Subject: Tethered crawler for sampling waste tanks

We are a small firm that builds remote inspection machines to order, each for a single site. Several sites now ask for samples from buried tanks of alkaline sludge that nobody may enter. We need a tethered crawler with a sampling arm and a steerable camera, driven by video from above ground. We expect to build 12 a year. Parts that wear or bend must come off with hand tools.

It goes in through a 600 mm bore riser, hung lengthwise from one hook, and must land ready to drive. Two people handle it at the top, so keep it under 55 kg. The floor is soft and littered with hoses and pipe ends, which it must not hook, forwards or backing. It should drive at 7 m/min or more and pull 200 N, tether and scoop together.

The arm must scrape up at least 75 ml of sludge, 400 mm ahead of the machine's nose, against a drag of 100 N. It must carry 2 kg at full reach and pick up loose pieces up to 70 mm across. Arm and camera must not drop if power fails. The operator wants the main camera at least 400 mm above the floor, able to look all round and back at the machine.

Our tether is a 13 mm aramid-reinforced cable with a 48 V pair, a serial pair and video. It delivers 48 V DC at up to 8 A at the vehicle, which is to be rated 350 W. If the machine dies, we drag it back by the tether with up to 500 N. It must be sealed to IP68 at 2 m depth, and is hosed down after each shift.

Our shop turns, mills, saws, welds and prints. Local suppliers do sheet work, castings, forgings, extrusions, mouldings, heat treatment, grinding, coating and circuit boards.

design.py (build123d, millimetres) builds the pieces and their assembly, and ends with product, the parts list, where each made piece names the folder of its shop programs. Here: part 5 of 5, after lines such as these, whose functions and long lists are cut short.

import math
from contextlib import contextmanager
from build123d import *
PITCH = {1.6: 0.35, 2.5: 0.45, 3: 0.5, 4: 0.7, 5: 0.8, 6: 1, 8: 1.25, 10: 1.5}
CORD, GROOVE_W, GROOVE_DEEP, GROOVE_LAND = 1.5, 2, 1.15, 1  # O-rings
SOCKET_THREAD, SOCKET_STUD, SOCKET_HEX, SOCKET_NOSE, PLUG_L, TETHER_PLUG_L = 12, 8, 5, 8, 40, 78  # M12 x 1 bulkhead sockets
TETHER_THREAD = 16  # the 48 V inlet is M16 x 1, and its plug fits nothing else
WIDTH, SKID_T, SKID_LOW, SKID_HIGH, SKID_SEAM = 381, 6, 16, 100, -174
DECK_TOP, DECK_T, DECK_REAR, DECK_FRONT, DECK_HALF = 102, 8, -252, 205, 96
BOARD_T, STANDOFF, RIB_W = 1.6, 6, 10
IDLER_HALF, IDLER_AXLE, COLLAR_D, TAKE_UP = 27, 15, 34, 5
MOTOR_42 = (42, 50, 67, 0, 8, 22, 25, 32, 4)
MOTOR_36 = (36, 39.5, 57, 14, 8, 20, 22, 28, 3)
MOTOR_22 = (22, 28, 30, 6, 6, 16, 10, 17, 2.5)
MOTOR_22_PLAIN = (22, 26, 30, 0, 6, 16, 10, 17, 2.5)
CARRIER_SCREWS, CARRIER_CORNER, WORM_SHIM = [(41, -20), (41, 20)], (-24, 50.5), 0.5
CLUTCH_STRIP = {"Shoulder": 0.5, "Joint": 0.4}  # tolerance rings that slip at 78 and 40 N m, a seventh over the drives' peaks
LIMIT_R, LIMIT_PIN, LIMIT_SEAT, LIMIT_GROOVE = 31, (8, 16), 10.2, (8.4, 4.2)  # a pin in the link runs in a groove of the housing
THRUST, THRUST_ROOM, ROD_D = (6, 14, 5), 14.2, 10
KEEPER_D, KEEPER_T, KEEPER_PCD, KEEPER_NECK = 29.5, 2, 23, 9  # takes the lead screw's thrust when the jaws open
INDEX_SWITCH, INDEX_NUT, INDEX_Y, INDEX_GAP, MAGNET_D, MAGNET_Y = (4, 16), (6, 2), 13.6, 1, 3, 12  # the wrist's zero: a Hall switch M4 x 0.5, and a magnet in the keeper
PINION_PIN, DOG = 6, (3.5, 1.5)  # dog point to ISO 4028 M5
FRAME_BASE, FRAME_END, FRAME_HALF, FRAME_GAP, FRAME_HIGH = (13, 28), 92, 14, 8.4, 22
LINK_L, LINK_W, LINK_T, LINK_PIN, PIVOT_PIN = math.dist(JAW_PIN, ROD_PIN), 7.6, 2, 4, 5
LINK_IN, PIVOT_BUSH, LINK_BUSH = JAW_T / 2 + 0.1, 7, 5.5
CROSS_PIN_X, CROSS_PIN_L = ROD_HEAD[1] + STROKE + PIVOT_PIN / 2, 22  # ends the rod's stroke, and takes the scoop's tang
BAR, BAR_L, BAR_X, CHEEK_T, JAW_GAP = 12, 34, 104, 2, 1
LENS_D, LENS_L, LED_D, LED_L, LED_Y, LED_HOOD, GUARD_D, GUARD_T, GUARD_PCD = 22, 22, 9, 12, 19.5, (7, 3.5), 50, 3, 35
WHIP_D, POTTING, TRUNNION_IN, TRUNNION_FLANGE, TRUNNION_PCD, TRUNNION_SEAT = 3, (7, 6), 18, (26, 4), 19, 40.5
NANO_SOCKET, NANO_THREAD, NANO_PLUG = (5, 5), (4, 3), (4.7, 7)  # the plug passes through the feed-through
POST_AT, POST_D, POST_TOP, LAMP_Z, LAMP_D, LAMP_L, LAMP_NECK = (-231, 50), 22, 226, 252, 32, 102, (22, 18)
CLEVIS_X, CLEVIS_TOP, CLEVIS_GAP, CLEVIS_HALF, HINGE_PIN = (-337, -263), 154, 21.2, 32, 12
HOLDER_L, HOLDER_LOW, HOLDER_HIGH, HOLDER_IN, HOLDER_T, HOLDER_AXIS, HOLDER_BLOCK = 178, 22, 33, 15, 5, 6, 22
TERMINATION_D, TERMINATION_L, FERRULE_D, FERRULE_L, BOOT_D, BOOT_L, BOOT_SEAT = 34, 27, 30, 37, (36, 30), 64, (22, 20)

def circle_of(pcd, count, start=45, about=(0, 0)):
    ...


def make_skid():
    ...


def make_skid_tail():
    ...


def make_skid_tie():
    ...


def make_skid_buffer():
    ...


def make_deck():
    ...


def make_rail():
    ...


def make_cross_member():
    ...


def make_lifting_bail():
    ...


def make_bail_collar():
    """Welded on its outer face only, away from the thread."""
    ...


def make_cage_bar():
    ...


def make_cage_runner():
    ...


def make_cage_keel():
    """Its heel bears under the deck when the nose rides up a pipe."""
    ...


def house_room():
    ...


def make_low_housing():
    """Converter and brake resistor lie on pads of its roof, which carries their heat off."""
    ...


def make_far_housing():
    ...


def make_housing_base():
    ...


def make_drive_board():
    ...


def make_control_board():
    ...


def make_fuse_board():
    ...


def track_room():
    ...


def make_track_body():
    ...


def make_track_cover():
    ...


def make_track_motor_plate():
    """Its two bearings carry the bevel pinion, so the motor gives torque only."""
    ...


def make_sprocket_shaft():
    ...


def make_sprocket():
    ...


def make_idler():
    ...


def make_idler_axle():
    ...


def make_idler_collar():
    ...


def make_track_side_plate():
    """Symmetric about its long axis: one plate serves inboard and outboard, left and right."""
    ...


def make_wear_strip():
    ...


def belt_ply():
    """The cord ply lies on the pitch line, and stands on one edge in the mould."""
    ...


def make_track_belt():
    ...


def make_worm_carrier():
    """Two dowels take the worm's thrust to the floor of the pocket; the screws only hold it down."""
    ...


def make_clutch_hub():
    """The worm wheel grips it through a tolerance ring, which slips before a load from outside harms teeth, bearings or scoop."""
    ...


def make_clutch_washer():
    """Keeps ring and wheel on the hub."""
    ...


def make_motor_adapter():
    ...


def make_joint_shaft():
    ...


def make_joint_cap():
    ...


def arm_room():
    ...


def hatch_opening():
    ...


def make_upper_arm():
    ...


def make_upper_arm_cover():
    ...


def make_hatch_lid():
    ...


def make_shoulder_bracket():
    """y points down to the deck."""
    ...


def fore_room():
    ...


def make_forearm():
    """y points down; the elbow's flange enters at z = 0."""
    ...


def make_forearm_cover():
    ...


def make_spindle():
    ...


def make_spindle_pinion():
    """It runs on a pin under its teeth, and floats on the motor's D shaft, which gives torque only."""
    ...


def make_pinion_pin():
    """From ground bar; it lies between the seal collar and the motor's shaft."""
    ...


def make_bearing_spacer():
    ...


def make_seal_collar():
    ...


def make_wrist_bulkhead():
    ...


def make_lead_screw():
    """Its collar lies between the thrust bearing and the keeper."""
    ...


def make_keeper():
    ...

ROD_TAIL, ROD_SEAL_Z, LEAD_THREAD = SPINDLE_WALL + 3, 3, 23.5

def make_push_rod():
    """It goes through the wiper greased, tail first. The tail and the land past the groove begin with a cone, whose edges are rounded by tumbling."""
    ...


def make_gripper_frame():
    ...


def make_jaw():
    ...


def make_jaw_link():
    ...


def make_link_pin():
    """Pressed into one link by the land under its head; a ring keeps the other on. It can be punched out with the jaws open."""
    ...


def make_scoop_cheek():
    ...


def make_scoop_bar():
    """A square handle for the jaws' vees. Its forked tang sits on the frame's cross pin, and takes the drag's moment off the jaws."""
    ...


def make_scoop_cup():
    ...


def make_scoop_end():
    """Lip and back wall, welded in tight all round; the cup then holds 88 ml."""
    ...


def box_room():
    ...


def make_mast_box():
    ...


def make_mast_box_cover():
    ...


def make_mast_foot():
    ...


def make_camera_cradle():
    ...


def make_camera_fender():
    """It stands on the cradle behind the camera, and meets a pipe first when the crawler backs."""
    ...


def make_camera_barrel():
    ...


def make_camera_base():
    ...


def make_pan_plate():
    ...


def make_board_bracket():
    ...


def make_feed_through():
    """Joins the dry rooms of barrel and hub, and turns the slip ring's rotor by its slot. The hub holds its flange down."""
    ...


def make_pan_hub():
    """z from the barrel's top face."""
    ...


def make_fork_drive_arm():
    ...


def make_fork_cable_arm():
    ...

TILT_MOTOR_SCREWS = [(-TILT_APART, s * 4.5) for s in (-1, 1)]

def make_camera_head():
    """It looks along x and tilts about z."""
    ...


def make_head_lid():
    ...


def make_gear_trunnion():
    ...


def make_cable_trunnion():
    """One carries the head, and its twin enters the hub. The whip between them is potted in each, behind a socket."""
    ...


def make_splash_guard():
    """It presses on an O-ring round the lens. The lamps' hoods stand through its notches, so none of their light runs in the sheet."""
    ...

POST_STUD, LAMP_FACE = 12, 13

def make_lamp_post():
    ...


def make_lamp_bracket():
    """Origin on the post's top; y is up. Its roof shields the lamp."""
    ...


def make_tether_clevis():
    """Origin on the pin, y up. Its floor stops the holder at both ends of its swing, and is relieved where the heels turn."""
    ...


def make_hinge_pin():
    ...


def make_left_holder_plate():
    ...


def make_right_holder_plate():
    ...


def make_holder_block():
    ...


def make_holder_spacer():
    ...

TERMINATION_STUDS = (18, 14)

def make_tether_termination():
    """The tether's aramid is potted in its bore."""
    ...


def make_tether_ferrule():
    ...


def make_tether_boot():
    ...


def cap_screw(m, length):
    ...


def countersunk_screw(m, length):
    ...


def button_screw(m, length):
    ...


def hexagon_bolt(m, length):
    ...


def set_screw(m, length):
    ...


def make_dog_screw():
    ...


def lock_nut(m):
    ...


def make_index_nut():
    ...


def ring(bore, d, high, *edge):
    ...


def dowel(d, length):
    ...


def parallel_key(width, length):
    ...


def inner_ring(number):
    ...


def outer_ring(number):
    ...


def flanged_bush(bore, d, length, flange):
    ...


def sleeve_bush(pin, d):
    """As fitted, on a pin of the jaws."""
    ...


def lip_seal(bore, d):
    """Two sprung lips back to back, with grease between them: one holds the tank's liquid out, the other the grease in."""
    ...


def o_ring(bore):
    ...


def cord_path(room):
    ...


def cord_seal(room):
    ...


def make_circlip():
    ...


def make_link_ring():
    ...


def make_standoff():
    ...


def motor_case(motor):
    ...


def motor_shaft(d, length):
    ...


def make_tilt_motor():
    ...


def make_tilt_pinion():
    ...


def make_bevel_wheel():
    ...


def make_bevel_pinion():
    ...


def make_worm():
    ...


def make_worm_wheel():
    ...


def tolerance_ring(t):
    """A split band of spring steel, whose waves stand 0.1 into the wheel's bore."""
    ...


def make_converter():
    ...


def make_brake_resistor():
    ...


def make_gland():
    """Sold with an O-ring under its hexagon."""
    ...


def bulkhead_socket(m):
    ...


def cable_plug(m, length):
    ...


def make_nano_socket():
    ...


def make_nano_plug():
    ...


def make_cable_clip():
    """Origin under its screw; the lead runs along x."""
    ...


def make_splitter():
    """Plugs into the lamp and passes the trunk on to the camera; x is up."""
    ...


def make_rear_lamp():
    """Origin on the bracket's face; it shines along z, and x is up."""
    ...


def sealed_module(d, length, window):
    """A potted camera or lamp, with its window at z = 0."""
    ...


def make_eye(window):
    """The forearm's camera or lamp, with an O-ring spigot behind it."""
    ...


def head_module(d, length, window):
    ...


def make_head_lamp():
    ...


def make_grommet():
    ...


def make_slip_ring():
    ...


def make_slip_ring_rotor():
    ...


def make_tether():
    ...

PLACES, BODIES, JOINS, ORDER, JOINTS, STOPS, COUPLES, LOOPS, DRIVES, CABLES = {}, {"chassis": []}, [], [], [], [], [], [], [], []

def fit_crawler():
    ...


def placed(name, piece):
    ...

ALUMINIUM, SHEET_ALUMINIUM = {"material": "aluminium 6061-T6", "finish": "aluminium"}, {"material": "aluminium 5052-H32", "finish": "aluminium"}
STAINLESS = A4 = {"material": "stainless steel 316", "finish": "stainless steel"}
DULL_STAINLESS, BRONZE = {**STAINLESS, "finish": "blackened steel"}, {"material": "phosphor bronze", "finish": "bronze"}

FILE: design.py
HARD_STAINLESS, HARDENED = ({"material": "stainless steel 420", "finish": finish} for finish in ("stainless steel", "blackened steel"))
STEEL, GEAR_STEEL = {"material": "steel C45", "finish": "steel"}, {"material": "case-hardening steel 16MnCr5", "finish": "steel"}
RUBBER, BUSH, MOTOR = {"material": "rubber NBR", "finish": "black rubber"}, {"material": "acetal (POM)",
    "finish": "dark grey plastic"}, {"material": "steel DC01", "finish": "zinc steel"}
SPRING_BAND = {"material": "spring steel", "finish": "steel", "flexible": True}
BLACK, LENS = {"material": "PBT-GF30", "finish": "black plastic"}, {"material": "PC", "finish": "white plastic"}


def thread(male, d, start, end, pitch=0):
    return {"male": male, "d": d, "pitch": pitch or PITCH[d], "from": list(start), "to": list(end)}


def coupling(male, z0, z1, m=SOCKET_THREAD, pitch=1):
    return thread(male, m, (0, 0, z0), (0, 0, z1), pitch)


def socket_threads(m):
    return [coupling(True, 0, -SOCKET_STUD, m), coupling(True, SOCKET_HEX, SOCKET_HEX + SOCKET_NOSE, m)]


def motor_threads(motor):
    return [thread(False, motor[8], (x, y, 0), (x, y, -2 * motor[8])) for x, y in circle_of(motor[7], 4)]


def cord(room):
    length = round(cord_path(room).length)
    return {"bought": f"O-ring cord {CORD} NBR, spliced to {length}", **RUBBER, "grams": round(length * 0.0022, 1)}


if __name__ == "__main__":
    hand = fit_crawler()
    assembly = Compound(children=[
        *placed("Deck", make_deck()),  # Deck
        *placed("Cross member", make_cross_member()),  # Cross member
        *placed("Rail", make_rail()),  # Rail
        *placed("Skid buffer", make_skid_buffer()),  # Skid buffer
        *placed("Track body", make_track_body()),  # Track body
        *placed("Track motor plate", make_track_motor_plate()),  # Track motor plate
        *placed("Sprocket shaft", make_sprocket_shaft()),  # Sprocket shaft
        *placed("Track cover", make_track_cover()),  # Track cover
        *placed("Sprocket", make_sprocket()),  # Sprocket
        *placed("Wear strip", make_wear_strip()),  # Wear strip
        *placed("Track side plate", make_track_side_plate()),  # Track side plate
        *placed("Idler", make_idler()),  # Idler
        *placed("Idler axle", make_idler_axle()),  # Idler axle
        *placed("Idler collar", make_idler_collar()),  # Idler collar
        *placed("Track belt", make_track_belt()),  # Track belt
        *placed("Low housing", make_low_housing()),  # Low housing
        *placed("Far housing", make_far_housing()),  # Far housing
        *placed("Drive board", make_drive_board()),  # Drive board
        *placed("Housing base", make_housing_base()),  # Housing base
        *placed("Control board", make_control_board()),  # Control board
        *placed("Fuse board", make_fuse_board()),  # Fuse board
        *placed("Lamp post", make_lamp_post()),  # Lamp post
        *placed("Lamp bracket", make_lamp_bracket()),  # Lamp bracket
        *placed("Mast foot", make_mast_foot()),  # Mast foot

        *placed("Mast box cover", make_mast_box_cover()),  # Mast box cover
        *placed("Worm carrier", make_worm_carrier()),  # Worm carrier
        *placed("Motor adapter", make_motor_adapter()),  # Motor adapter
        *placed("Clutch hub", make_clutch_hub()),  # Clutch hub
        *placed("Clutch washer", make_clutch_washer()),  # Clutch washer
        *placed("Mast box", make_mast_box()),  # Mast box
        *placed("Joint shaft", make_joint_shaft()),  # Joint shaft
        *placed("Joint cap", make_joint_cap()),  # Joint cap
        *placed("Camera cradle", make_camera_cradle()),  # Camera cradle
        *placed("Camera fender", make_camera_fender()),  # Camera fender
        *placed("Camera barrel", make_camera_barrel()),  # Camera barrel
        *placed("Spindle", make_spindle()),  # Spindle
        *placed("Bearing spacer", make_bearing_spacer()),  # Bearing spacer
        *placed("Seal collar", make_seal_collar()),  # Seal collar
        *placed("Pan plate", make_pan_plate()),  # Pan plate
        *placed("Spindle pinion", make_spindle_pinion()),  # Spindle pinion
        *placed("Pinion pin", make_pinion_pin()),  # Pinion pin
        *placed("Board bracket", make_board_bracket()),  # Board bracket
        *placed("Camera base", make_camera_base()),  # Camera base
        *placed("Feed-through", make_feed_through()),  # Feed-through
        *placed("Pan hub", make_pan_hub()),  # Pan hub
        *placed("Camera head", make_camera_head()),  # Camera head
        *placed("Splash guard", make_splash_guard()),  # Splash guard
        *placed("Head lid", make_head_lid()),  # Head lid
        *placed("Gear trunnion", make_gear_trunnion()),  # Gear trunnion
        *placed("Cable trunnion", make_cable_trunnion()),  # Cable trunnion
        *placed("Fork cable arm", make_fork_cable_arm()),  # Fork cable arm
        *placed("Fork drive arm", make_fork_drive_arm()),  # Fork drive arm
        *placed("Upper arm", make_upper_arm()),  # Upper arm
        *placed("Upper arm cover", make_upper_arm_cover()),  # Upper arm cover
        *placed("Hatch lid", make_hatch_lid()),  # Hatch lid
        *placed("Forearm", make_forearm()),  # Forearm
        *placed("Wrist bulkhead", make_wrist_bulkhead()),  # Wrist bulkhead
        *placed("Lead screw", make_lead_screw()),  # Lead screw
        *placed("Keeper", make_keeper()),  # Keeper
        *placed("Gripper frame", make_gripper_frame()),  # Gripper frame
        *placed("Push rod", make_push_rod()),  # Push rod
        *placed("Scoop bar", make_scoop_bar()),  # Scoop bar
        *placed("Scoop cheek", make_scoop_cheek()),  # Scoop cheek
        *placed("Scoop cup", make_scoop_cup()),  # Scoop cup
        *placed("Scoop end", make_scoop_end()),  # Scoop end
        *placed("Jaw", make_jaw()),  # Jaw
        *placed("Link pin", make_link_pin()),  # Link pin
        *placed("Jaw link", make_jaw_link()),  # Jaw link
        *placed("Forearm cover", make_forearm_cover()),  # Forearm cover
        *placed("Shoulder bracket", make_shoulder_bracket()),  # Shoulder bracket
        *placed("Tether clevis", make_tether_clevis()),  # Tether clevis
        *placed("Holder block", make_holder_block()),  # Holder block
        *placed("Left holder plate", make_left_holder_plate()),  # Left holder plate
        *placed("Holder spacer", make_holder_spacer()),  # Holder spacer
        *placed("Right holder plate", make_right_holder_plate()),  # Right holder plate
        *placed("Tether termination", make_tether_termination()),  # Tether termination
        *placed("Tether ferrule", make_tether_ferrule()),  # Tether ferrule
        *placed("Tether boot", make_tether_boot()),  # Tether boot
        *placed("Hinge pin", make_hinge_pin()),  # Hinge pin
        *placed("Lifting bail", make_lifting_bail()),  # Lifting bail
        *placed("Bail collar", make_bail_collar()),  # Bail collar
        *placed("Cage keel", make_cage_keel()),  # Cage keel
        *placed("Cage bar", make_cage_bar()),  # Cage bar
        *placed("Cage runner", make_cage_runner()),  # Cage runner
        *placed("Skid", make_skid()),  # Skid
        *placed("Skid tail", make_skid_tail()),  # Skid tail
        *placed("Skid tie", make_skid_tie()),  # Skid tie
        *placed("Bearing 6801 inner ring", inner_ring(6801)),  # Bearing 6801 inner ring
        *placed("Bearing 6801 outer ring", outer_ring(6801)),  # Bearing 6801 outer ring
        *placed("Bearing 6802 inner ring", inner_ring(6802)),  # Bearing 6802 inner ring
        *placed("Bearing 6802 outer ring", outer_ring(6802)),  # Bearing 6802 outer ring
        *placed("Bearing 6804 inner ring", inner_ring(6804)),  # Bearing 6804 inner ring
        *placed("Bearing 6804 outer ring", outer_ring(6804)),  # Bearing 6804 outer ring
        *placed("Bearing 6806 inner ring", inner_ring(6806)),  # Bearing 6806 inner ring
        *placed("Bearing 6806 outer ring", outer_ring(6806)),  # Bearing 6806 outer ring
        *placed("Bearing 6902 inner ring", inner_ring(6902)),  # Bearing 6902 inner ring
        *placed("Bearing 6902 outer ring", outer_ring(6902)),  # Bearing 6902 outer ring
        *placed("Bearing 7900 inner ring", inner_ring(7900)),  # Bearing 7900 inner ring
        *placed("Bearing 7900 outer ring", outer_ring(7900)),  # Bearing 7900 outer ring
        *placed("Bearing 7902 inner ring", inner_ring(7902)),  # Bearing 7902 inner ring
        *placed("Bearing 7902 outer ring", outer_ring(7902)),  # Bearing 7902 outer ring
        *placed("Belt ply", belt_ply()),  # Belt ply
        *placed("Bevel pinion", make_bevel_pinion()),  # Bevel pinion
        *placed("Bevel wheel", make_bevel_wheel()),  # Bevel wheel
        *placed("Black cap screw M3x10", cap_screw(3, 10)),  # Black cap screw M3x10
        *placed("Black cap screw M3x12", cap_screw(3, 12)),  # Black cap screw M3x12
        *placed("Black cap screw M5x12", cap_screw(5, 12)),  # Black cap screw M5x12
        *placed("Black cap screw M6x25", cap_screw(6, 25)),  # Black cap screw M6x25
        *placed("Black countersunk screw M3x8", countersunk_screw(3, 8)),  # Black countersunk screw M3x8
        *placed("Black large washer M4", ring(4.3, 12, 1)),  # Black large washer M4
        *placed("Black large washer M8", ring(8.4, 24, 2)),  # Black large washer M8
        *placed("Brake resistor", make_brake_resistor()),  # Brake resistor
        *placed("Bulkhead socket", bulkhead_socket(SOCKET_THREAD)),  # Bulkhead socket
        *placed("Button screw M2.5x8", button_screw(2.5, 8)),  # Button screw M2.5x8
        *placed("Button screw M3x8", button_screw(3, 8)),  # Button screw M3x8
        *placed("Button screw M4x10", button_screw(4, 10)),  # Button screw M4x10
        *placed("Button screw M6x12", button_screw(6, 12)),  # Button screw M6x12
        *placed("Button screw M8x12", button_screw(8, 12)),  # Button screw M8x12
        *placed("Cable clip", make_cable_clip()),  # Cable clip
        *placed("Cable gland", make_gland()),  # Cable gland
        *placed("Camera module", head_module(LENS_D, LENS_L, 17)),  # Camera module
        *placed("Cap screw M1.6x4", cap_screw(1.6, 4)),  # Cap screw M1.6x4
        *placed("Cap screw M2.5x10", cap_screw(2.5, 10)),  # Cap screw M2.5x10
        *placed("Cap screw M2.5x12", cap_screw(2.5, 12)),  # Cap screw M2.5x12
        *placed("Cap screw M2.5x4", cap_screw(2.5, 4)),  # Cap screw M2.5x4
        *placed("Cap screw M2.5x6", cap_screw(2.5, 6)),  # Cap screw M2.5x6
        *placed("Cap screw M3x10", cap_screw(3, 10)),  # Cap screw M3x10
        *placed("Cap screw M3x12", cap_screw(3, 12)),  # Cap screw M3x12
        *placed("Cap screw M3x18", cap_screw(3, 18)),  # Cap screw M3x18
        *placed("Cap screw M3x35", cap_screw(3, 35)),  # Cap screw M3x35
        *placed("Cap screw M3x5", cap_screw(3, 5)),  # Cap screw M3x5
        *placed("Cap screw M3x8", cap_screw(3, 8)),  # Cap screw M3x8
        *placed("Cap screw M4x40", cap_screw(4, 40)),  # Cap screw M4x40
        *placed("Cap screw M4x50", cap_screw(4, 50)),  # Cap screw M4x50
        *placed("Cap screw M5x16", cap_screw(5, 16)),  # Cap screw M5x16
        *placed("Cap screw M5x20", cap_screw(5, 20)),  # Cap screw M5x20
        *placed("Cap screw M6x16", cap_screw(6, 16)),  # Cap screw M6x16
        *placed("Cap screw M6x20", cap_screw(6, 20)),  # Cap screw M6x20
        *placed("Circlip 20", make_circlip()),  # Circlip 20
        *placed("Circlip 4", make_link_ring()),  # Circlip 4
        *placed("Converter", make_converter()),  # Converter
        *placed("Countersunk screw M2.5x10", countersunk_screw(2.5, 10)),  # Countersunk screw M2.5x10
        *placed("Countersunk screw M2.5x6", countersunk_screw(2.5, 6)),  # Countersunk screw M2.5x6
        *placed("Countersunk screw M2.5x8", countersunk_screw(2.5, 8)),  # Countersunk screw M2.5x8
        *placed("Countersunk screw M3x10", countersunk_screw(3, 10)),  # Countersunk screw M3x10
        *placed("Countersunk screw M3x12", countersunk_screw(3, 12)),  # Countersunk screw M3x12
        *placed("Countersunk screw M3x16", countersunk_screw(3, 16)),  # Countersunk screw M3x16
        *placed("Countersunk screw M3x20", countersunk_screw(3, 20)),  # Countersunk screw M3x20
        *placed("Countersunk screw M3x8", countersunk_screw(3, 8)),  # Countersunk screw M3x8
        *placed("Countersunk screw M4x12", countersunk_screw(4, 12)),  # Countersunk screw M4x12
        *placed("Countersunk screw M5x16", countersunk_screw(5, 16)),  # Countersunk screw M5x16
        *placed("Countersunk screw M5x20", countersunk_screw(5, 20)),  # Countersunk screw M5x20
        *placed("Countersunk screw M6x12", countersunk_screw(6, 12)),  # Countersunk screw M6x12
        *placed("Countersunk screw M6x20", countersunk_screw(6, 20)),  # Countersunk screw M6x20
        *placed("Dog screw M5x6", make_dog_screw()),  # Dog screw M5x6
        *placed("Dowel 3x8", dowel(3, 8)),  # Dowel 3x8
        *placed("Dowel 4x10", dowel(4, 10)),  # Dowel 4x10
        *placed("Dowel 6x14", dowel(6, 14)),  # Dowel 6x14
        *placed("Dowel 8x16", dowel(*LIMIT_PIN)),  # Dowel 8x16
        *placed("Drag screw M3x10", set_screw(3, 10)),  # Drag screw M3x10
        *placed("Forearm camera", make_eye(10)),  # Forearm camera
        *placed("Forearm lamp", make_eye(12)),  # Forearm lamp
        *placed("Forearm seal", cord_seal(fore_room())),  # Forearm seal
        *placed("Grip motor", motor_case(MOTOR_22)),  # Grip motor
        *placed("Grip motor shaft", motor_shaft(*MOTOR_22[4:6])),  # Grip motor shaft
        *placed("Grommet", make_grommet()),  # Grommet
        *placed("Hard dowel 5x22", dowel(PIVOT_PIN, CROSS_PIN_L)),  # Hard dowel 5x22
        *placed("Hard dowel 5x28", dowel(PIVOT_PIN, 2 * FRAME_HALF)),  # Hard dowel 5x28
        *placed("Hatch seal", cord_seal(hatch_opening())),  # Hatch seal
        *placed("Head lamp", make_head_lamp()),  # Head lamp
        *placed("Hexagon bolt M5x40", hexagon_bolt(5, 40)),  # Hexagon bolt M5x40
        *placed("Hexagon bolt M8x20", hexagon_bolt(8, 20)),  # Hexagon bolt M8x20
        *placed("Hinge bush", flanged_bush(HINGE_PIN, HINGE_PIN + 2, HOLDER_T + 1, 20)),  # Hinge bush
        *placed("Housing seal", cord_seal(house_room())),  # Housing seal
        *placed("Idler bush", flanged_bush(IDLER_AXLE, 17, 12, 23)),  # Idler bush
        *placed("Index magnet", dowel(MAGNET_D, KEEPER_T)),  # Index magnet
        *placed("Index nut", make_index_nut()),  # Index nut
        *placed("Index switch", sealed_module(*INDEX_SWITCH, 2.5)),  # Index switch
        *placed("Joint motor", motor_case(MOTOR_36)),  # Joint motor
        *placed("Joint motor shaft", motor_shaft(*MOTOR_36[4:6])),  # Joint motor shaft
        *placed("Joint tolerance ring", tolerance_ring(CLUTCH_STRIP["Joint"])),  # Joint tolerance ring
        *placed("Key 5x5x12", parallel_key(5, 12)),  # Key 5x5x12
        *placed("Key 6x6x20", parallel_key(6, 20)),  # Key 6x6x20
        *placed("Large washer M6", ring(6.4, 18, 1.6)),  # Large washer M6
        *placed("Large washer M8", ring(8.4, 24, 2)),  # Large washer M8
        *placed("Link bush", sleeve_bush(LINK_PIN, LINK_BUSH)),  # Link bush
        *placed("Lip seal 15x26", lip_seal(15, 26)),  # Lip seal 15x26
        *placed("Lip seal 20x30", lip_seal(20, 30)),  # Lip seal 20x30
        *placed("Lip seal 30x42", lip_seal(30, 42)),  # Lip seal 30x42
        *placed("Lock nut M12", lock_nut(12)),  # Lock nut M12
        *placed("Lock nut M3", lock_nut(3)),  # Lock nut M3
        *placed("Mast box seal", cord_seal(box_room())),  # Mast box seal
        *placed("Motor plug", cable_plug(SOCKET_THREAD, PLUG_L)),  # Motor plug
        *placed("Motor socket", bulkhead_socket(SOCKET_THREAD)),  # Motor socket
        *placed("Nano plug", make_nano_plug()),  # Nano plug
        *placed("Nano socket", make_nano_socket()),  # Nano socket
        *placed("O-ring 12", o_ring(12)),  # O-ring 12
        *placed("O-ring 15.5", o_ring(15.5)),  # O-ring 15.5
        *placed("O-ring 16", o_ring(16)),  # O-ring 16
        *placed("O-ring 19.5", o_ring(19.5)),  # O-ring 19.5
        *placed("O-ring 22.5", o_ring(22.5)),  # O-ring 22.5
        *placed("O-ring 31.8", o_ring(31.8)),  # O-ring 31.8
        *placed("O-ring 3.5", o_ring(3.5)),  # O-ring 3.5
        *placed("O-ring 43.5", o_ring(43.5)),  # O-ring 43.5
        *placed("O-ring 44.5", o_ring(44.5)),  # O-ring 44.5
        *placed("O-ring 51.5", o_ring(51.5)),  # O-ring 51.5
        *placed("O-ring 6.5", o_ring(6.5)),  # O-ring 6.5
        *placed("O-ring 7.5", o_ring(7.5)),  # O-ring 7.5
        *placed("O-ring 71.5", o_ring(71.5)),  # O-ring 71.5
        *placed("O-ring 9.5", o_ring(9.5)),  # O-ring 9.5
        *placed("Pan motor", motor_case(MOTOR_22_PLAIN)),  # Pan motor
        *placed("Pan motor shaft", motor_shaft(*MOTOR_22_PLAIN[4:6])),  # Pan motor shaft
        *placed("Pivot bush", sleeve_bush(PIVOT_PIN, PIVOT_BUSH)),  # Pivot bush
        *placed("Plug", cable_plug(SOCKET_THREAD, PLUG_L)),  # Plug
        *placed("Potting", ring(WHIP_D, POTTING[0] - 0.04, POTTING[1])),  # Potting
        *placed("Rear lamp", make_rear_lamp()),  # Rear lamp
        *placed("Sealing plug M4x4", set_screw(4, 4)),  # Sealing plug M4x4
        *placed("Sealing screw M3x12", countersunk_screw(3, 12)),  # Sealing screw M3x12
        *placed("Sealing screw M4x20", countersunk_screw(4, 20)),  # Sealing screw M4x20
        *placed("Set screw M3x4", set_screw(3, 4)),  # Set screw M3x4
        *placed("Set screw M4x5", set_screw(4, 5)),  # Set screw M4x5
        *placed("Set screw M4x6", set_screw(4, 6)),  # Set screw M4x6
        *placed("Shim ring", ring(20.05, 24, 1, 0.2)),  # Shim ring
        *placed("Shoulder motor", motor_case(MOTOR_36)),  # Shoulder motor
        *placed("Shoulder motor shaft", motor_shaft(*MOTOR_36[4:6])),  # Shoulder motor shaft
        *placed("Shoulder tolerance ring", tolerance_ring(CLUTCH_STRIP["Shoulder"])),  # Shoulder tolerance ring
        *placed("Slip ring", make_slip_ring()),  # Slip ring
        *placed("Slip ring rotor", make_slip_ring_rotor()),  # Slip ring rotor
        *placed("Splitter", make_splitter()),  # Splitter
        *placed("Standoff", make_standoff()),  # Standoff
        *placed("Tether", make_tether()),  # Tether
        *placed("Tether plug", cable_plug(TETHER_THREAD, TETHER_PLUG_L)),  # Tether plug
        *placed("Tether socket", bulkhead_socket(TETHER_THREAD)),  # Tether socket
        *placed("Thrust bearing housing washer", ring(THRUST[0] + 0.2, THRUST[1], THRUST[2] / 2, 0.2)),  # Thrust bearing housing washer
        *placed("Thrust bearing shaft washer", ring(THRUST[0], THRUST[1] - 0.2, THRUST[2] / 2, 0.2)),  # Thrust bearing shaft washer
        *placed("Tilt motor", make_tilt_motor()),  # Tilt motor
        *placed("Tilt motor shaft", motor_shaft(3, 10)),  # Tilt motor shaft
        *placed("Tilt pinion", make_tilt_pinion()),  # Tilt pinion
        *placed("Track motor", motor_case(MOTOR_42)),  # Track motor
        *placed("Track motor shaft", motor_shaft(*MOTOR_42[4:6])),  # Track motor shaft
        *placed("Track seal", cord_seal(track_room())),  # Track seal
        *placed("Upper arm seal", cord_seal(arm_room())),  # Upper arm seal
        *placed("Washer M4", ring(4.3, 9, 0.8)),  # Washer M4
        *placed("Wave washer M3", ring(3.2, 7, 0.5)),  # Wave washer M3
        *placed("Worm", make_worm()),  # Worm
        *placed("Worm shim", ring(16, 21.9, WORM_SHIM)),  # Worm shim
        *placed("Worm wheel", make_worm_wheel()),  # Worm wheel
        *placed("Wrist motor", motor_case(MOTOR_22)),  # Wrist motor
        *placed("Wrist motor shaft", motor_shaft(*MOTOR_22[4:6])),  # Wrist motor shaft
    ])

    product = {
        "name": "Tank sampling crawler with arm, pan-tilt camera and skids",
        "yearly": 12,
        "pieces": {
            "Deck": {"folder": "deck", **ALUMINIUM},
            "Cross member": {"folder": "cross_member", **ALUMINIUM},
            "Rail": {"folder": "rail", **ALUMINIUM},
            "Skid buffer": {"folder": "skid_buffer", **ALUMINIUM},
            "Track body": {"folder": "track_body", **STAINLESS},
            "Track motor plate": {"folder": "track_motor_plate", **ALUMINIUM},
            "Sprocket shaft": {"folder": "sprocket_shaft", **HARD_STAINLESS},
            "Track cover": {"folder": "track_cover", **STAINLESS},
            "Sprocket": {"folder": "sprocket", **STAINLESS},
            "Wear strip": {"folder": "wear_strip", "material": "HDPE", "finish": "white plastic"},
            "Track side plate": {"folder": "track_side_plate", **STAINLESS},
            "Idler": {"folder": "idler", **STAINLESS},
            "Idler axle": {"folder": "idler_axle", **STAINLESS},
            "Idler collar": {"folder": "idler_collar", **STAINLESS},
            "Track belt": {"folder": "track_belt", "material": "rubber NBR", "finish": "black rubber"},
            "Low housing": {"folder": "low_housing", **ALUMINIUM},
            "Far housing": {"folder": "far_housing", **ALUMINIUM},
            "Drive board": {"folder": "drive_board", "material": "FR4", "finish": "green plastic"},
            "Housing base": {"folder": "housing_base", **ALUMINIUM},
            "Control board": {"folder": "control_board", "material": "FR4", "finish": "green plastic"},
            "Fuse board": {"folder": "fuse_board", "material": "FR4", "finish": "green plastic"},
            "Lamp post": {"folder": "lamp_post", **ALUMINIUM, "threads": [thread(True, 8, (0, 0, POST_TOP - DECK_TOP + POST_STUD),
                (0, 0, POST_TOP - DECK_TOP + 3))]},
            "Lamp bracket": {"folder": "lamp_bracket", **ALUMINIUM, "threads": [thread(False, 8, (0, 0, 0), (0, LAMP_Z - POST_TOP - LAMP_NECK[0] / 2, 0))]},
            "Mast foot": {"folder": "mast_foot", **ALUMINIUM},
            "Mast box cover": {"folder": "mast_box_cover", **ALUMINIUM},
            "Worm carrier": {"folder": "worm_carrier", **ALUMINIUM},
            "Motor adapter": {"folder": "motor_adapter", **ALUMINIUM},
            "Clutch hub": {"folder": "clutch_hub", "material": "alloy steel 42CrMo4", "finish": "blackened steel"},
            "Clutch washer": {"folder": "clutch_washer", **STAINLESS},
            "Mast box": {"folder": "mast_box", **ALUMINIUM},
            "Joint shaft": {"folder": "joint_shaft", **HARD_STAINLESS},
            "Joint cap": {"folder": "joint_cap", **ALUMINIUM},
            "Camera cradle": {"folder": "camera_cradle", **ALUMINIUM},
            "Camera fender": {"folder": "camera_fender", **ALUMINIUM},
            "Camera barrel": {"folder": "camera_barrel", **ALUMINIUM},
            "Spindle": {"folder": "spindle", **HARD_STAINLESS},
            "Bearing spacer": {"folder": "bearing_spacer", **ALUMINIUM},
            "Seal collar": {"folder": "seal_collar", **ALUMINIUM},
            "Pan plate": {"folder": "pan_plate", **ALUMINIUM},
            "Spindle pinion": {"folder": "spindle_pinion", **BRONZE},
            "Pinion pin": {"folder": "pinion_pin", **STAINLESS},
            "Board bracket": {"folder": "board_bracket", **SHEET_ALUMINIUM},
            "Camera base": {"folder": "camera_base", **ALUMINIUM},
            "Feed-through": {"folder": "feed_through", **STAINLESS},
            "Pan hub": {"folder": "pan_hub", **ALUMINIUM},
            "Camera head": {"folder": "camera_head", **ALUMINIUM},
            "Splash guard": {"folder": "splash_guard", "material": "acrylic", "finish": "clear"},
            "Head lid": {"folder": "head_lid", **ALUMINIUM},
            "Gear trunnion": {"folder": "gear_trunnion", **STAINLESS},
            "Cable trunnion": {"folder": "cable_trunnion", **STAINLESS},
            "Fork cable arm": {"folder": "fork_cable_arm", **ALUMINIUM},
            "Fork drive arm": {"folder": "fork_drive_arm", **ALUMINIUM},
            "Upper arm": {"folder": "upper_arm", **ALUMINIUM},
            "Upper arm cover": {"folder": "upper_arm_cover", **ALUMINIUM},
            "Hatch lid": {"folder": "hatch_lid", **ALUMINIUM},
            "Forearm": {"folder": "forearm", **ALUMINIUM},
            "Wrist bulkhead": {"folder": "wrist_bulkhead", **ALUMINIUM},
            "Lead screw": {"folder": "lead_screw", **STAINLESS, "threads": [thread(True, 6, (0, 0, -5), (0, 0, ROD_TAIL - 1))]},
            "Keeper": {"folder": "keeper", **BRONZE},
            "Gripper frame": {"folder": "gripper_frame", **STAINLESS},
            "Push rod": {"folder": "push_rod", **BRONZE, "threads": [thread(False, 6, (0, 0, ROD_TAIL), (0, 0, ROD_TAIL + LEAD_THREAD))]},
            "Scoop bar": {"folder": "scoop_bar", **DULL_STAINLESS},
            "Scoop cheek": {"folder": "scoop_cheek", **DULL_STAINLESS},
            "Scoop cup": {"folder": "scoop_cup", **DULL_STAINLESS},
            "Scoop end": {"folder": "scoop_end", **DULL_STAINLESS},
            "Jaw": {"folder": "jaw", **STAINLESS},
            "Link pin": {"folder": "link_pin", **HARD_STAINLESS},
            "Jaw link": {"folder": "jaw_link", **STAINLESS},
            "Forearm cover": {"folder": "forearm_cover", **ALUMINIUM},
            "Shoulder bracket": {"folder": "shoulder_bracket", **ALUMINIUM},
            "Tether clevis": {"folder": "tether_clevis", **ALUMINIUM},
            "Holder block": {"folder": "holder_block", **ALUMINIUM, "threads": [thread(False, 20, (HOLDER_L, HOLDER_AXIS, 0),
                (HOLDER_L - HOLDER_BLOCK, HOLDER_AXIS, 0), 1.5)]},
            "Left holder plate": {"folder": "left_holder_plate", **ALUMINIUM},
            "Holder spacer": {"folder": "holder_spacer", **ALUMINIUM},
            "Right holder plate": {"folder": "right_holder_plate", **ALUMINIUM},
            "Tether termination": {"folder": "tether_termination", **STAINLESS,
                "threads": [thread(True, 20, (0, 0, -TERMINATION_STUDS[0]), (0, 0, -4), 1.5),
                thread(True, 24, (0, 0, TERMINATION_L + 4), (0, 0, TERMINATION_L + TERMINATION_STUDS[1]), 1.5)]},
            "Tether ferrule": {"folder": "tether_ferrule", "material": "brass C360", "finish": "brass",
                "threads": [thread(False, 24, (0, 0, 0), (0, 0, 16), 1.5)]},
            "Tether boot": {"folder": "tether_boot", "material": "rubber NBR", "finish": "#1238a8 rubber"},
            "Hinge pin": {"folder": "hinge_pin", **STAINLESS},
            "Lifting bail": {"folder": "lifting_bail", **STAINLESS},
            "Bail collar": {"folder": "bail_collar", **STAINLESS},
            "Cage keel": {"folder": "cage_keel", **STAINLESS},
            "Cage bar": {"folder": "cage_bar", **STAINLESS},
            "Cage runner": {"folder": "cage_runner", **STAINLESS},
            "Skid": {"folder": "skid", **STAINLESS},
            "Skid tail": {"folder": "skid_tail", **STAINLESS},
            "Skid tie": {"folder": "skid_tie", **ALUMINIUM},
            "Bearing 6801 inner ring": {"bought": "BEARING 6801", "finish": "steel"},
            "Bearing 6801 outer ring": {"bought": "BEARING 6801", "finish": "steel"},
            "Bearing 6802 inner ring": {"bought": "BEARING 6802", "finish": "steel"},
            "Bearing 6802 outer ring": {"bought": "BEARING 6802", "finish": "steel"},
            "Bearing 6804 inner ring": {"bought": "BEARING 6804", "finish": "steel"},
            "Bearing 6804 outer ring": {"bought": "BEARING 6804", "finish": "steel"},
            "Bearing 6806 inner ring": {"bought": "thin section bearing 30 x 42 x 7, radial, 2.9 kN", **STEEL, "grams": 10.2},
            "Bearing 6806 outer ring": {"bought": "thin section bearing 30 x 42 x 7, radial, 2.9 kN", **STEEL, "grams": 12},
            "Bearing 6902 inner ring": {"bought": "BEARING 6902", "finish": "steel"},
            "Bearing 6902 outer ring": {"bought": "BEARING 6902", "finish": "steel"},
            "Bearing 7900 inner ring": {"bought": "angular contact ball bearing 7900A5, 10 x 22 x 6", **STEEL, "grams": 3.5},
            "Bearing 7900 outer ring": {"bought": "angular contact ball bearing 7900A5, 10 x 22 x 6", **STEEL, "grams": 5.5},
            "Bearing 7902 inner ring": {"bought": "angular contact ball bearing 7902A5, 15 x 28 x 7", **STEEL, "grams": 7},
            "Bearing 7902 outer ring": {"bought": "angular contact ball bearing 7902A5, 15 x 28 x 7", **STEEL, "grams": 9},
            "Belt ply": {"bought": "endless aramid cord ply 1 x 72, 841 round", "material": "fabric", "finish": "black rubber", "grams": 75},
            "Bevel pinion": {"bought": "straight bevel pinion shaft module 1.5, 15 teeth, journals 15 and 12, D bore 8, hardened steel", **GEAR_STEEL, "grams": 59},
            "Bevel wheel": {"bought": "straight bevel gear module 1.5, 30 teeth, bore 15 with keyway, hardened steel", **GEAR_STEEL, "grams": 78},
            "Black cap screw M3x10": {"bought": "ISO4762 M3x10", **DULL_STAINLESS},
            "Black cap screw M3x12": {"bought": "ISO4762 M3x12", **DULL_STAINLESS},
            "Black cap screw M5x12": {"bought": "ISO4762 M5x12", **HARDENED},
            "Black cap screw M6x25": {"bought": "ISO4762 M6x25", **HARDENED},
            "Black countersunk screw M3x8": {"bought": "ISO10642 M3x8", **DULL_STAINLESS},
            "Black large washer M4": {"bought": "large washer ISO7093 M4, 12 x 1, blackened stainless", **DULL_STAINLESS, "grams": 0.8},
            "Black large washer M8": {"bought": "large washer ISO7093 M8, 24 x 2, blackened stainless", **DULL_STAINLESS, "grams": 6.3},
            "Brake resistor": {"bought": "thick-film power resistor TO-247, 6.8 ohm, 100 W", **BLACK, "grams": 4},
            "Bulkhead socket": {"bought": "sealed bulkhead connector M12 x 1, Y-coded, 4 pins of 6 A and 4 for signals, IP68", **A4, "grams": 14,
                "threads": socket_threads(SOCKET_THREAD)},
            "Button screw M2.5x8": {"bought": "ISO7380 M2.5x8", **A4},
            "Button screw M3x8": {"bought": "ISO7380 M3x8", **A4},
            "Button screw M4x10": {"bought": "ISO7380 M4x10", **A4},
            "Button screw M6x12": {"bought": "ISO7380 M6x12", **A4},
            "Button screw M8x12": {"bought": "ISO7380 M8x12", **A4},
            "Cable clip": {"bought": "nylon P-clip for a 2 mm lead, 5 wide, for M2.5", "material": "PA6", "finish": "white plastic", "grams": 0.1},
            "Cable gland": {"bought": "GLAND M12", "finish": "chrome"},
            "Camera module": {"bought": "potted colour video camera 22 x 22 with O-ring groove, 24 V 2 W", **BLACK, "grams": 19},
            "Cap screw M1.6x4": {"bought": "ISO4762 M1.6x4", **A4},
            "Cap screw M2.5x10": {"bought": "ISO4762 M2.5x10", **A4},
            "Cap screw M2.5x12": {"bought": "ISO4762 M2.5x12", **A4},
            "Cap screw M2.5x4": {"bought": "ISO4762 M2.5x4", **A4},
            "Cap screw M2.5x6": {"bought": "ISO4762 M2.5x6", **A4},
            "Cap screw M3x10": {"bought": "ISO4762 M3x10", **A4},
            "Cap screw M3x12": {"bought": "ISO4762 M3x12", **A4},
            "Cap screw M3x18": {"bought": "ISO4762 M3x18", **A4},
            "Cap screw M3x35": {"bought": "ISO4762 M3x35", **A4},
            "Cap screw M3x5": {"bought": "ISO4762 M3x5", **A4},
            "Cap screw M3x8": {"bought": "ISO4762 M3x8", **A4},
            "Cap screw M4x40": {"bought": "ISO4762 M4x40", **A4},
            "Cap screw M4x50": {"bought": "ISO4762 M4x50", **A4},
            "Cap screw M5x16": {"bought": "ISO4762 M5x16", **A4},
            "Cap screw M5x20": {"bought": "ISO4762 M5x20", **A4},
            "Cap screw M6x16": {"bought": "ISO4762 M6x16", **A4},
            "Cap screw M6x20": {"bought": "ISO4762 M6x20", **A4},
            "Circlip 20": {"bought": "shaft circlip DIN 471 20 x 1.2, groove 19 x 1.3", "material": "spring steel", "finish": "blackened steel",
                "grams": 1.3, "flexible": True},
            "Circlip 4": {"bought": "shaft circlip DIN 471 4 x 0.4, groove 3.8 x 0.5, stainless", **SPRING_BAND, "grams": 0.05},
            "Converter": {"bought": "half-brick DC-DC converter 36-75 V to 24 V, 350 W", **BLACK, "grams": 110},
            "Countersunk screw M2.5x10": {"bought": "ISO10642 M2.5x10", **A4},
            "Countersunk screw M2.5x6": {"bought": "ISO10642 M2.5x6", **A4},
            "Countersunk screw M2.5x8": {"bought": "ISO10642 M2.5x8", **A4},
            "Countersunk screw M3x10": {"bought": "ISO10642 M3x10", **A4},
            "Countersunk screw M3x12": {"bought": "ISO10642 M3x12", **A4},
            "Countersunk screw M3x16": {"bought": "ISO10642 M3x16", **A4},
            "Countersunk screw M3x20": {"bought": "ISO10642 M3x20", **A4},
            "Countersunk screw M3x8": {"bought": "ISO10642 M3x8", **A4},
            "Countersunk screw M4x12": {"bought": "ISO10642 M4x12", **A4},
            "Countersunk screw M5x16": {"bought": "ISO10642 M5x16", **A4},
            "Countersunk screw M5x20": {"bought": "ISO10642 M5x20", **A4},
            "Countersunk screw M6x12": {"bought": "ISO10642 M6x12", **A4},
            "Countersunk screw M6x20": {"bought": "ISO10642 M6x20", **A4},
            "Dog screw M5x6": {"bought": "set screw with dog point ISO 4028 M5 x 6, socket 2.5, stainless", **A4, "grams": 0.6,
                "threads": [thread(True, 5, (0, 0, 0), (0, 0, DOG[1] - 6))]},
            "Dowel 3x8": {"bought": "ISO2338 3x8", **A4},
            "Dowel 4x10": {"bought": "ISO2338 4x10", **A4},
            "Dowel 6x14": {"bought": "ISO2338 6x14", **A4},
            "Dowel 8x16": {"bought": "ISO2338 8x16", **A4},
            "Drag screw M3x10": {"bought": "set screw with nylon tip M3 x 10, socket 1.5", **DULL_STAINLESS, "grams": 0.4,
                "threads": [thread(True, 3, (0, 0, 0), (0, 0, -10))]},
            "Forearm camera": {"bought": "potted colour video camera 16 x 28 with O-ring spigot, 24 V 1 W", **BLACK, "grams": 12},
            "Forearm lamp": {"bought": "potted LED lamp 16 x 28 with O-ring spigot, 24 V 2 W", **LENS, "grams": 10},
            "Forearm seal": cord(fore_room()),
            "Grip motor": {"bought": "planetary gear motor 22 mm, 24 V, 170 rpm, 0.65 N m, encoder", **MOTOR, "grams": 120, "threads": motor_threads(MOTOR_22)},
            "Grip motor shaft": {"bought": "planetary gear motor 22 mm, 24 V, 170 rpm, 0.65 N m, encoder", **STEEL, "grams": 4},
            "Grommet": {"bought": "push-in sealing grommet for a 5 mm hole and a 2 mm lead, nbr", **RUBBER, "grams": 0.2},
            "Hard dowel 5x22": {"bought": "hardened dowel pin ISO 8734 5 x 22, martensitic stainless", **HARD_STAINLESS, "grams": 3.4},
            "Hard dowel 5x28": {"bought": "hardened dowel pin ISO 8734 5 x 28, martensitic stainless", **HARD_STAINLESS, "grams": 4.3},
            "Hatch seal": cord(hatch_opening()),
            "Head lamp": {"bought": "potted LED lamp 9 x 12 in a stainless case with hood and O-ring groove, 24 V 1 W", **A4, "grams": 4},
            "Hexagon bolt M5x40": {"bought": "ISO4017 M5x40", **A4},
            "Hexagon bolt M8x20": {"bought": "ISO4017 M8x20", **A4},
            "Hinge bush": {"bought": "flanged plain bush 12 x 14 x 6, flange 20, plastic", **BUSH, "grams": 0.6},
            "Housing seal": cord(house_room()),
            "Idler bush": {"bought": "flanged plain bush 15 x 17 x 12, flange 23, plastic", **BUSH, "grams": 1.2},
            "Index magnet": {"bought": "neodymium disc magnet 3 x 2, nickel-plated", **STEEL, "grams": 0.1},
            "Index nut": {"bought": "thin lock nut M4 x 0.5 for sensors, 6 across flats", **A4, "grams": 0.3,
                "threads": [coupling(False, 0, INDEX_NUT[1], INDEX_SWITCH[0], 0.5)]},
            "Index switch": {"bought": "Hall switch M4 x 0.5 x 16, 5 V, open collector", **A4, "grams": 1.2,
                "threads": [coupling(True, 0, -INDEX_SWITCH[1], INDEX_SWITCH[0], 0.5)]},
            "Joint motor": {"bought": "planetary gear motor 36 x 110, 24 V, 110 rpm, 2 N m, encoder", **MOTOR, "grams": 409,
                "threads": motor_threads(MOTOR_36)},
            "Joint motor shaft": {"bought": "planetary gear motor 36 x 110, 24 V, 110 rpm, 2 N m, encoder", **STEEL, "grams": 11},

            "Joint tolerance ring": {"bought": "torque-limiting tolerance ring 36 x 38 x 14, strip 0.4, slips at 40 N m", **SPRING_BAND, "grams": 5},
            "Key 5x5x12": {"bought": "parallel key DIN6885 A 5 x 5 x 12", **STEEL, "grams": 2.1},
            "Key 6x6x20": {"bought": "parallel key DIN6885 A 6 x 6 x 20", **STEEL, "grams": 5.3},
            "Large washer M6": {"bought": "large washer ISO7093 M6, 18 x 1.6, stainless", **A4, "grams": 2.8},
            "Large washer M8": {"bought": "large washer ISO7093 M8, 24 x 2, stainless", **A4, "grams": 6.3},
            "Link bush": {"bought": "plain sleeve bush 4 x 5.5 x 10, plastic", **BUSH, "grams": 0.2},
            "Lip seal 15x26": {"bought": "rotary shaft seal 15 x 26 x 7, type DC with two opposed lips, stainless springs, nbr", **RUBBER, "grams": 4.5},
            "Lip seal 20x30": {"bought": "rotary shaft seal 20 x 30 x 7, type DC with two opposed lips, stainless springs, nbr", **RUBBER, "grams": 5},
            "Lip seal 30x42": {"bought": "rotary shaft seal 30 x 42 x 7, type DC with two opposed lips, stainless springs, nbr", **RUBBER, "grams": 9},
            "Lock nut M12": {"bought": "ISO7040 M12", **A4},
            "Lock nut M3": {"bought": "ISO10511 M3", **A4},
            "Mast box seal": cord(box_room()),
            "Motor plug": {"bought": "moulded keyed cable plug M12 x 1, T-coded, 4 pins of 12 A, IP68", **BLACK, "grams": 14,
                "threads": [coupling(False, 0, SOCKET_NOSE + 1)]},
            "Motor socket": {"bought": "sealed bulkhead connector M12 x 1, T-coded, 4 pins of 12 A, IP68", **A4, "grams": 14,
                "threads": socket_threads(SOCKET_THREAD)},
            "Nano plug": {"bought": "keyed nano circular plug M4 x 0.35, 9 pins of 1 A", **A4, "grams": 0.4,
                "threads": [coupling(False, 0, NANO_THREAD[1] + 0.5, NANO_THREAD[0], 0.35)]},
            "Nano socket": {"bought": "keyed nano circular socket M4 x 0.35, 9 pins of 1 A, for potting", **A4, "grams": 0.6,
                "threads": [coupling(True, 0, -NANO_THREAD[1], NANO_THREAD[0], 0.35)]},
            "O-ring 12": {"bought": "ORING 12x1.5", "finish": "black rubber"},
            "O-ring 15.5": {"bought": "ORING 15.5x1.5", "finish": "black rubber"},
            "O-ring 16": {"bought": "ORING 16x1.5", "finish": "black rubber"},
            "O-ring 19.5": {"bought": "ORING 19.5x1.5", "finish": "black rubber"},
            "O-ring 22.5": {"bought": "ORING 22.5x1.5", "finish": "black rubber"},
            "O-ring 31.8": {"bought": "ORING 31.8x1.5", "finish": "black rubber"},
            "O-ring 3.5": {"bought": "ORING 3.5x1.5", "finish": "black rubber"},
            "O-ring 43.5": {"bought": "ORING 43.5x1.5", "finish": "black rubber"},
            "O-ring 44.5": {"bought": "ORING 44.5x1.5", "finish": "black rubber"},
            "O-ring 51.5": {"bought": "ORING 51.5x1.5", "finish": "black rubber"},
            "O-ring 6.5": {"bought": "ORING 6.5x1.5", "finish": "black rubber"},
            "O-ring 7.5": {"bought": "ORING 7.5x1.5", "finish": "black rubber"},
            "O-ring 71.5": {"bought": "ORING 71.5x1.5", "finish": "black rubber"},
            "O-ring 9.5": {"bought": "ORING 9.5x1.5", "finish": "black rubber"},
            "Pan motor": {"bought": "planetary gear motor 22 mm, 24 V, 12 rpm, 2 N m", **MOTOR, "grams": 115, "threads": motor_threads(MOTOR_22_PLAIN)},
            "Pan motor shaft": {"bought": "planetary gear motor 22 mm, 24 V, 12 rpm, 2 N m", **STEEL, "grams": 4},
            "Pivot bush": {"bought": "plain sleeve bush 5 x 7 x 10, plastic", **BUSH, "grams": 0.3},
            "Plug": {"bought": "moulded keyed cable plug M12 x 1, Y-coded, 4 pins of 6 A and 4 for signals, IP68", **BLACK, "grams": 14,
                "threads": [coupling(False, 0, SOCKET_NOSE + 1)]},
            "Potting": {"bought": "two-part potting resin for cable entries, 0.2 ml", "material": "resin", "finish": "black plastic", "grams": 0.25},
            "Rear lamp": {"bought": "submersible LED lamp 24 V 6 W in a stainless case, M12 connector", **DULL_STAINLESS, "grams": 200,
                "threads": [coupling(True, -LAMP_NECK[1], -LAMP_NECK[1] - SOCKET_NOSE)]},
            "Sealing plug M4x4": {"bought": "socket plug M4 x 4, pre-coated with thread sealant, blackened stainless", **DULL_STAINLESS, "grams": 0.3,
                "threads": [thread(True, 4, (0, 0, 0), (0, 0, -4))]},
            "Sealing screw M3x12": {"bought": "self-sealing countersunk socket screw M3 x 12, O-ring under the head, blackened stainless", **DULL_STAINLESS,
                "grams": 0.7, "threads": [thread(True, 3, (0, 0, -1.9), (0, 0, -12))]},
            "Sealing screw M4x20": {"bought": "self-sealing countersunk socket screw M4 x 20, O-ring under the head, blackened stainless", **DULL_STAINLESS,
                "grams": 2.1, "threads": [thread(True, 4, (0, 0, -2.5), (0, 0, -20))]},
            "Set screw M3x4": {"bought": "ISO4026 M3x4", **A4},
            "Set screw M4x5": {"bought": "ISO4026 M4x5", **A4},
            "Set screw M4x6": {"bought": "ISO4026 M4x6", **A4},
            "Shim ring": {"bought": "shim ring 20 x 24 x 1, steel", **STEEL, "grams": 1.1},
            "Shoulder motor": {"bought": "planetary gear motor 36 x 110, 24 V, 60 rpm, 4 N m, encoder", **MOTOR, "grams": 409,
                "threads": motor_threads(MOTOR_36)},
            "Shoulder motor shaft": {"bought": "planetary gear motor 36 x 110, 24 V, 60 rpm, 4 N m, encoder", **STEEL, "grams": 11},
            "Shoulder tolerance ring": {"bought": "torque-limiting tolerance ring 36 x 38 x 14, strip 0.5, slips at 78 N m", **SPRING_BAND, "grams": 6},
            "Slip ring": {"bought": "capsule slip ring 12.5 mm with flange, 8 ways, 2 A", **BLACK, "grams": 5},
            "Slip ring rotor": {"bought": "capsule slip ring 12.5 mm with flange, 8 ways, 2 A", **BLACK, "grams": 0.5},
            "Splitter": {"bought": "moulded T splitter plug M12 x 1, Y-coded, 4 pins of 6 A and 4 for signals, IP68", **BLACK, "grams": 22,
                "threads": [coupling(False, 0, SOCKET_NOSE + 1)]},
            "Standoff": {"bought": "brass board standoff M3 x 6, male-female", "material": "brass C360", "finish": "brass", "grams": 1.4,
                "threads": [thread(True, 3, (0, 0, 0), (0, 0, -STANDOFF)), thread(False, 3, (0, 0, STANDOFF), (0, 0, STANDOFF - 4.5))]},
            "Tether": {"bought": "aramid-reinforced tether cable 13 mm, 48 V pair, serial pair and video (its first 190 mm)", "material": "TPU",
                "finish": "#d9a441 plastic", "grams": 35},
            "Tether plug": {"bought": "field-wired keyed tether plug M16 x 1, 2 pins of 16 A and 4 for signals, IP68", **BLACK, "grams": 35,
                "threads": [coupling(False, 0, SOCKET_NOSE + 1, TETHER_THREAD)]},
            "Tether socket": {"bought": "sealed bulkhead connector M16 x 1, 2 pins of 16 A and 4 for signals, IP68", **A4, "grams": 25,
                "threads": socket_threads(TETHER_THREAD)},
            "Thrust bearing housing washer": {"bought": "thrust ball bearing F6-14M, 6 x 14 x 5", **STEEL, "grams": 1.8},
            "Thrust bearing shaft washer": {"bought": "thrust ball bearing F6-14M, 6 x 14 x 5", **STEEL, "grams": 1.8},
            "Tilt motor": {"bought": "micro metal gear motor N20, 24 V, 5 rpm, 0.2 N m", **MOTOR, "grams": 10,
                "threads": [thread(False, 1.6, (0, y, 0), (0, y, -2.2)) for _, y in TILT_MOTOR_SCREWS]},
            "Tilt motor shaft": {"bought": "micro metal gear motor N20, 24 V, 5 rpm, 0.2 N m", **STEEL, "grams": 0.7},
            "Tilt pinion": {"bought": "spur pinion module 0.5, 20 teeth, D bore 3, brass", "material": "brass C360", "finish": "brass", "grams": 2.7},
            "Track motor": {"bought": "sealed planetary gear motor 42 x 117, 24 V, 60 rpm, 5 N m", **MOTOR, "grams": 690, "threads": motor_threads(MOTOR_42)},
            "Track motor shaft": {"bought": "sealed planetary gear motor 42 x 117, 24 V, 60 rpm, 5 N m", **STEEL, "grams": 12},
            "Track seal": cord(track_room()),
            "Upper arm seal": cord(arm_room()),
            "Washer M4": {"bought": "ISO7089 M4", **A4},
            "Wave washer M3": {"bought": "DIN137 M3", **A4},
            "Worm": {"bought": "worm shaft module 1.5, one start, pitch diameter 23, journals 10 and 15, D bore 8, case-hardened and ground", **GEAR_STEEL,
                "grams": 160},
            "Worm shim": {"bought": "shim ring DIN 988 16 x 22 x 0.5, steel", **STEEL, "grams": 0.7},
            "Worm wheel": {"bought": "throated worm wheel module 1.5, 34 teeth, face 16, bore 38, spun-cast bronze CuSn12Ni", **BRONZE, "grams": 139},
            "Wrist motor": {"bought": "planetary gear motor 22 mm, 24 V, 12 rpm, 2 N m, encoder", **MOTOR, "grams": 125, "threads": motor_threads(MOTOR_22)},
            "Wrist motor shaft": {"bought": "planetary gear motor 22 mm, 24 V, 12 rpm, 2 N m, encoder", **STEEL, "grams": 4},
        },
        "bodies": BODIES,
        "joins": JOINS,
        "joints": JOINTS,
        "stops": STOPS,
        "loops": LOOPS,
        "couples": COUPLES,
        "drives": DRIVES,
        "tools": [{"on": "Gripper frame-1", "at": hand.point(BAR_X, 0, 0), "payload_kg": 2}],
        # Rails: 48 V 8 A from the tether, fused, guarded against earth leaks and cut by the stop button at the console; the control board
        # buffers and clamps it at the converter's input. 24 V 14.5 A from the converter, fused at 15 A and switched on the control board, which
        # opens it when the serial line is silent, and burns in the brake resistor what the motors give back; 5 V on each board.
        # Each branch has a fast fuse (NANO2 451, 125 V), and all drives at their limits take 13.2 A:
        #   control board: near track 2.8 A, fused at 4 A; arm 5.0 A, at 7 A; link to the fuse board 5.4 A, at 8 A
        #   fuse board: far track and rear lamp 3.05 A, fused at 5 A; mast 1.8 A, at 2.5 A; trunk 0.6 A, at 1 A
        # The tether's inlet is M16, the track motors' outlets are T-coded M12, and all Y-coded M12 ports carry the one 24 V bus: no plug fits
        # where it does harm. A bus lead has two pins for the rail and two for its return, 12 A in all; the trunk gives one to the rear lamp.
        # Inside, each of those pins has its own AWG 22 wire to a 3 A contact; at the 10 A contacts of control and fuse board two share a crimp.
        # Video has a pair in every bus lead. Each drive board passes it from bus in to bus out and joins its camera header to it, and the far
        # housing takes it straight from trunk to link. Both pairs end on a relay of the control board, which puts one on the tether's pair.
        # Each drive board has two bridges, whose current it limits and measures, and fused camera and lamp outputs; it takes orders over RS-485:
        #   near and far board: track motor, 2.8 A, by the lead through its gland; the far one also dims the rear lamp, by the trunk
        #   upper arm board: shoulder and elbow motors with encoders, 1.8 A each; fed by the arm lead through the shoulder's shaft
        #   forearm board: wrist and grip motors with encoders, 0.4 and 0.9 A, index switch, camera and lamp; fed through the elbow's shaft
        #   mast board: mast motor with encoder, 1.8 A; fed by the mast lead
        #   camera board: pan motor, 0.4 A, and through slip ring, whip and coil tilt motor, camera and lamps; fed by trunk and camera lead
        # Those are the limits, which keep each gear under its peak torque. Headers that a board doesn't need stay empty.
        # Worms and lead screw lock themselves, so no brake is wired. A board that sees its rail fall shorts its motors, counts them to rest
        # and stores the counts; its reservoir keeps logic and encoders alive for 55 ms.
        # The stops of shoulder, elbow, mast and grip, found at a low current limit, and the wrist's index are the datums. They are needed
        # again only when a clutch has slipped.
        "cables": CABLES,
        "order": ORDER,
        "show": [
            {"move": {"near track": 240, "far track": 240, "pan": 160, "tilt": -20, "mast": 15}, "seconds": 1.5},
            {"move": {"shoulder": -27.5, "elbow": 11, "tilt": 25}, "seconds": 1.3},
            {"move": {"grip": 8}, "seconds": 0.5},
            {"move": {"grip": 0}, "seconds": 0.5},
            {"move": {"shoulder": -19, "elbow": -13}, "seconds": 1},
            {"move": {"shoulder": 10, "elbow": -21.5, "wrist": 180, "mast": -10, "tilt": 0}, "seconds": 1.5},
        ],
        "spec": {"grams": 53000, "size": [None, WIDTH, None], "volts": 48, "watts": 350, "ip": 68},
    }
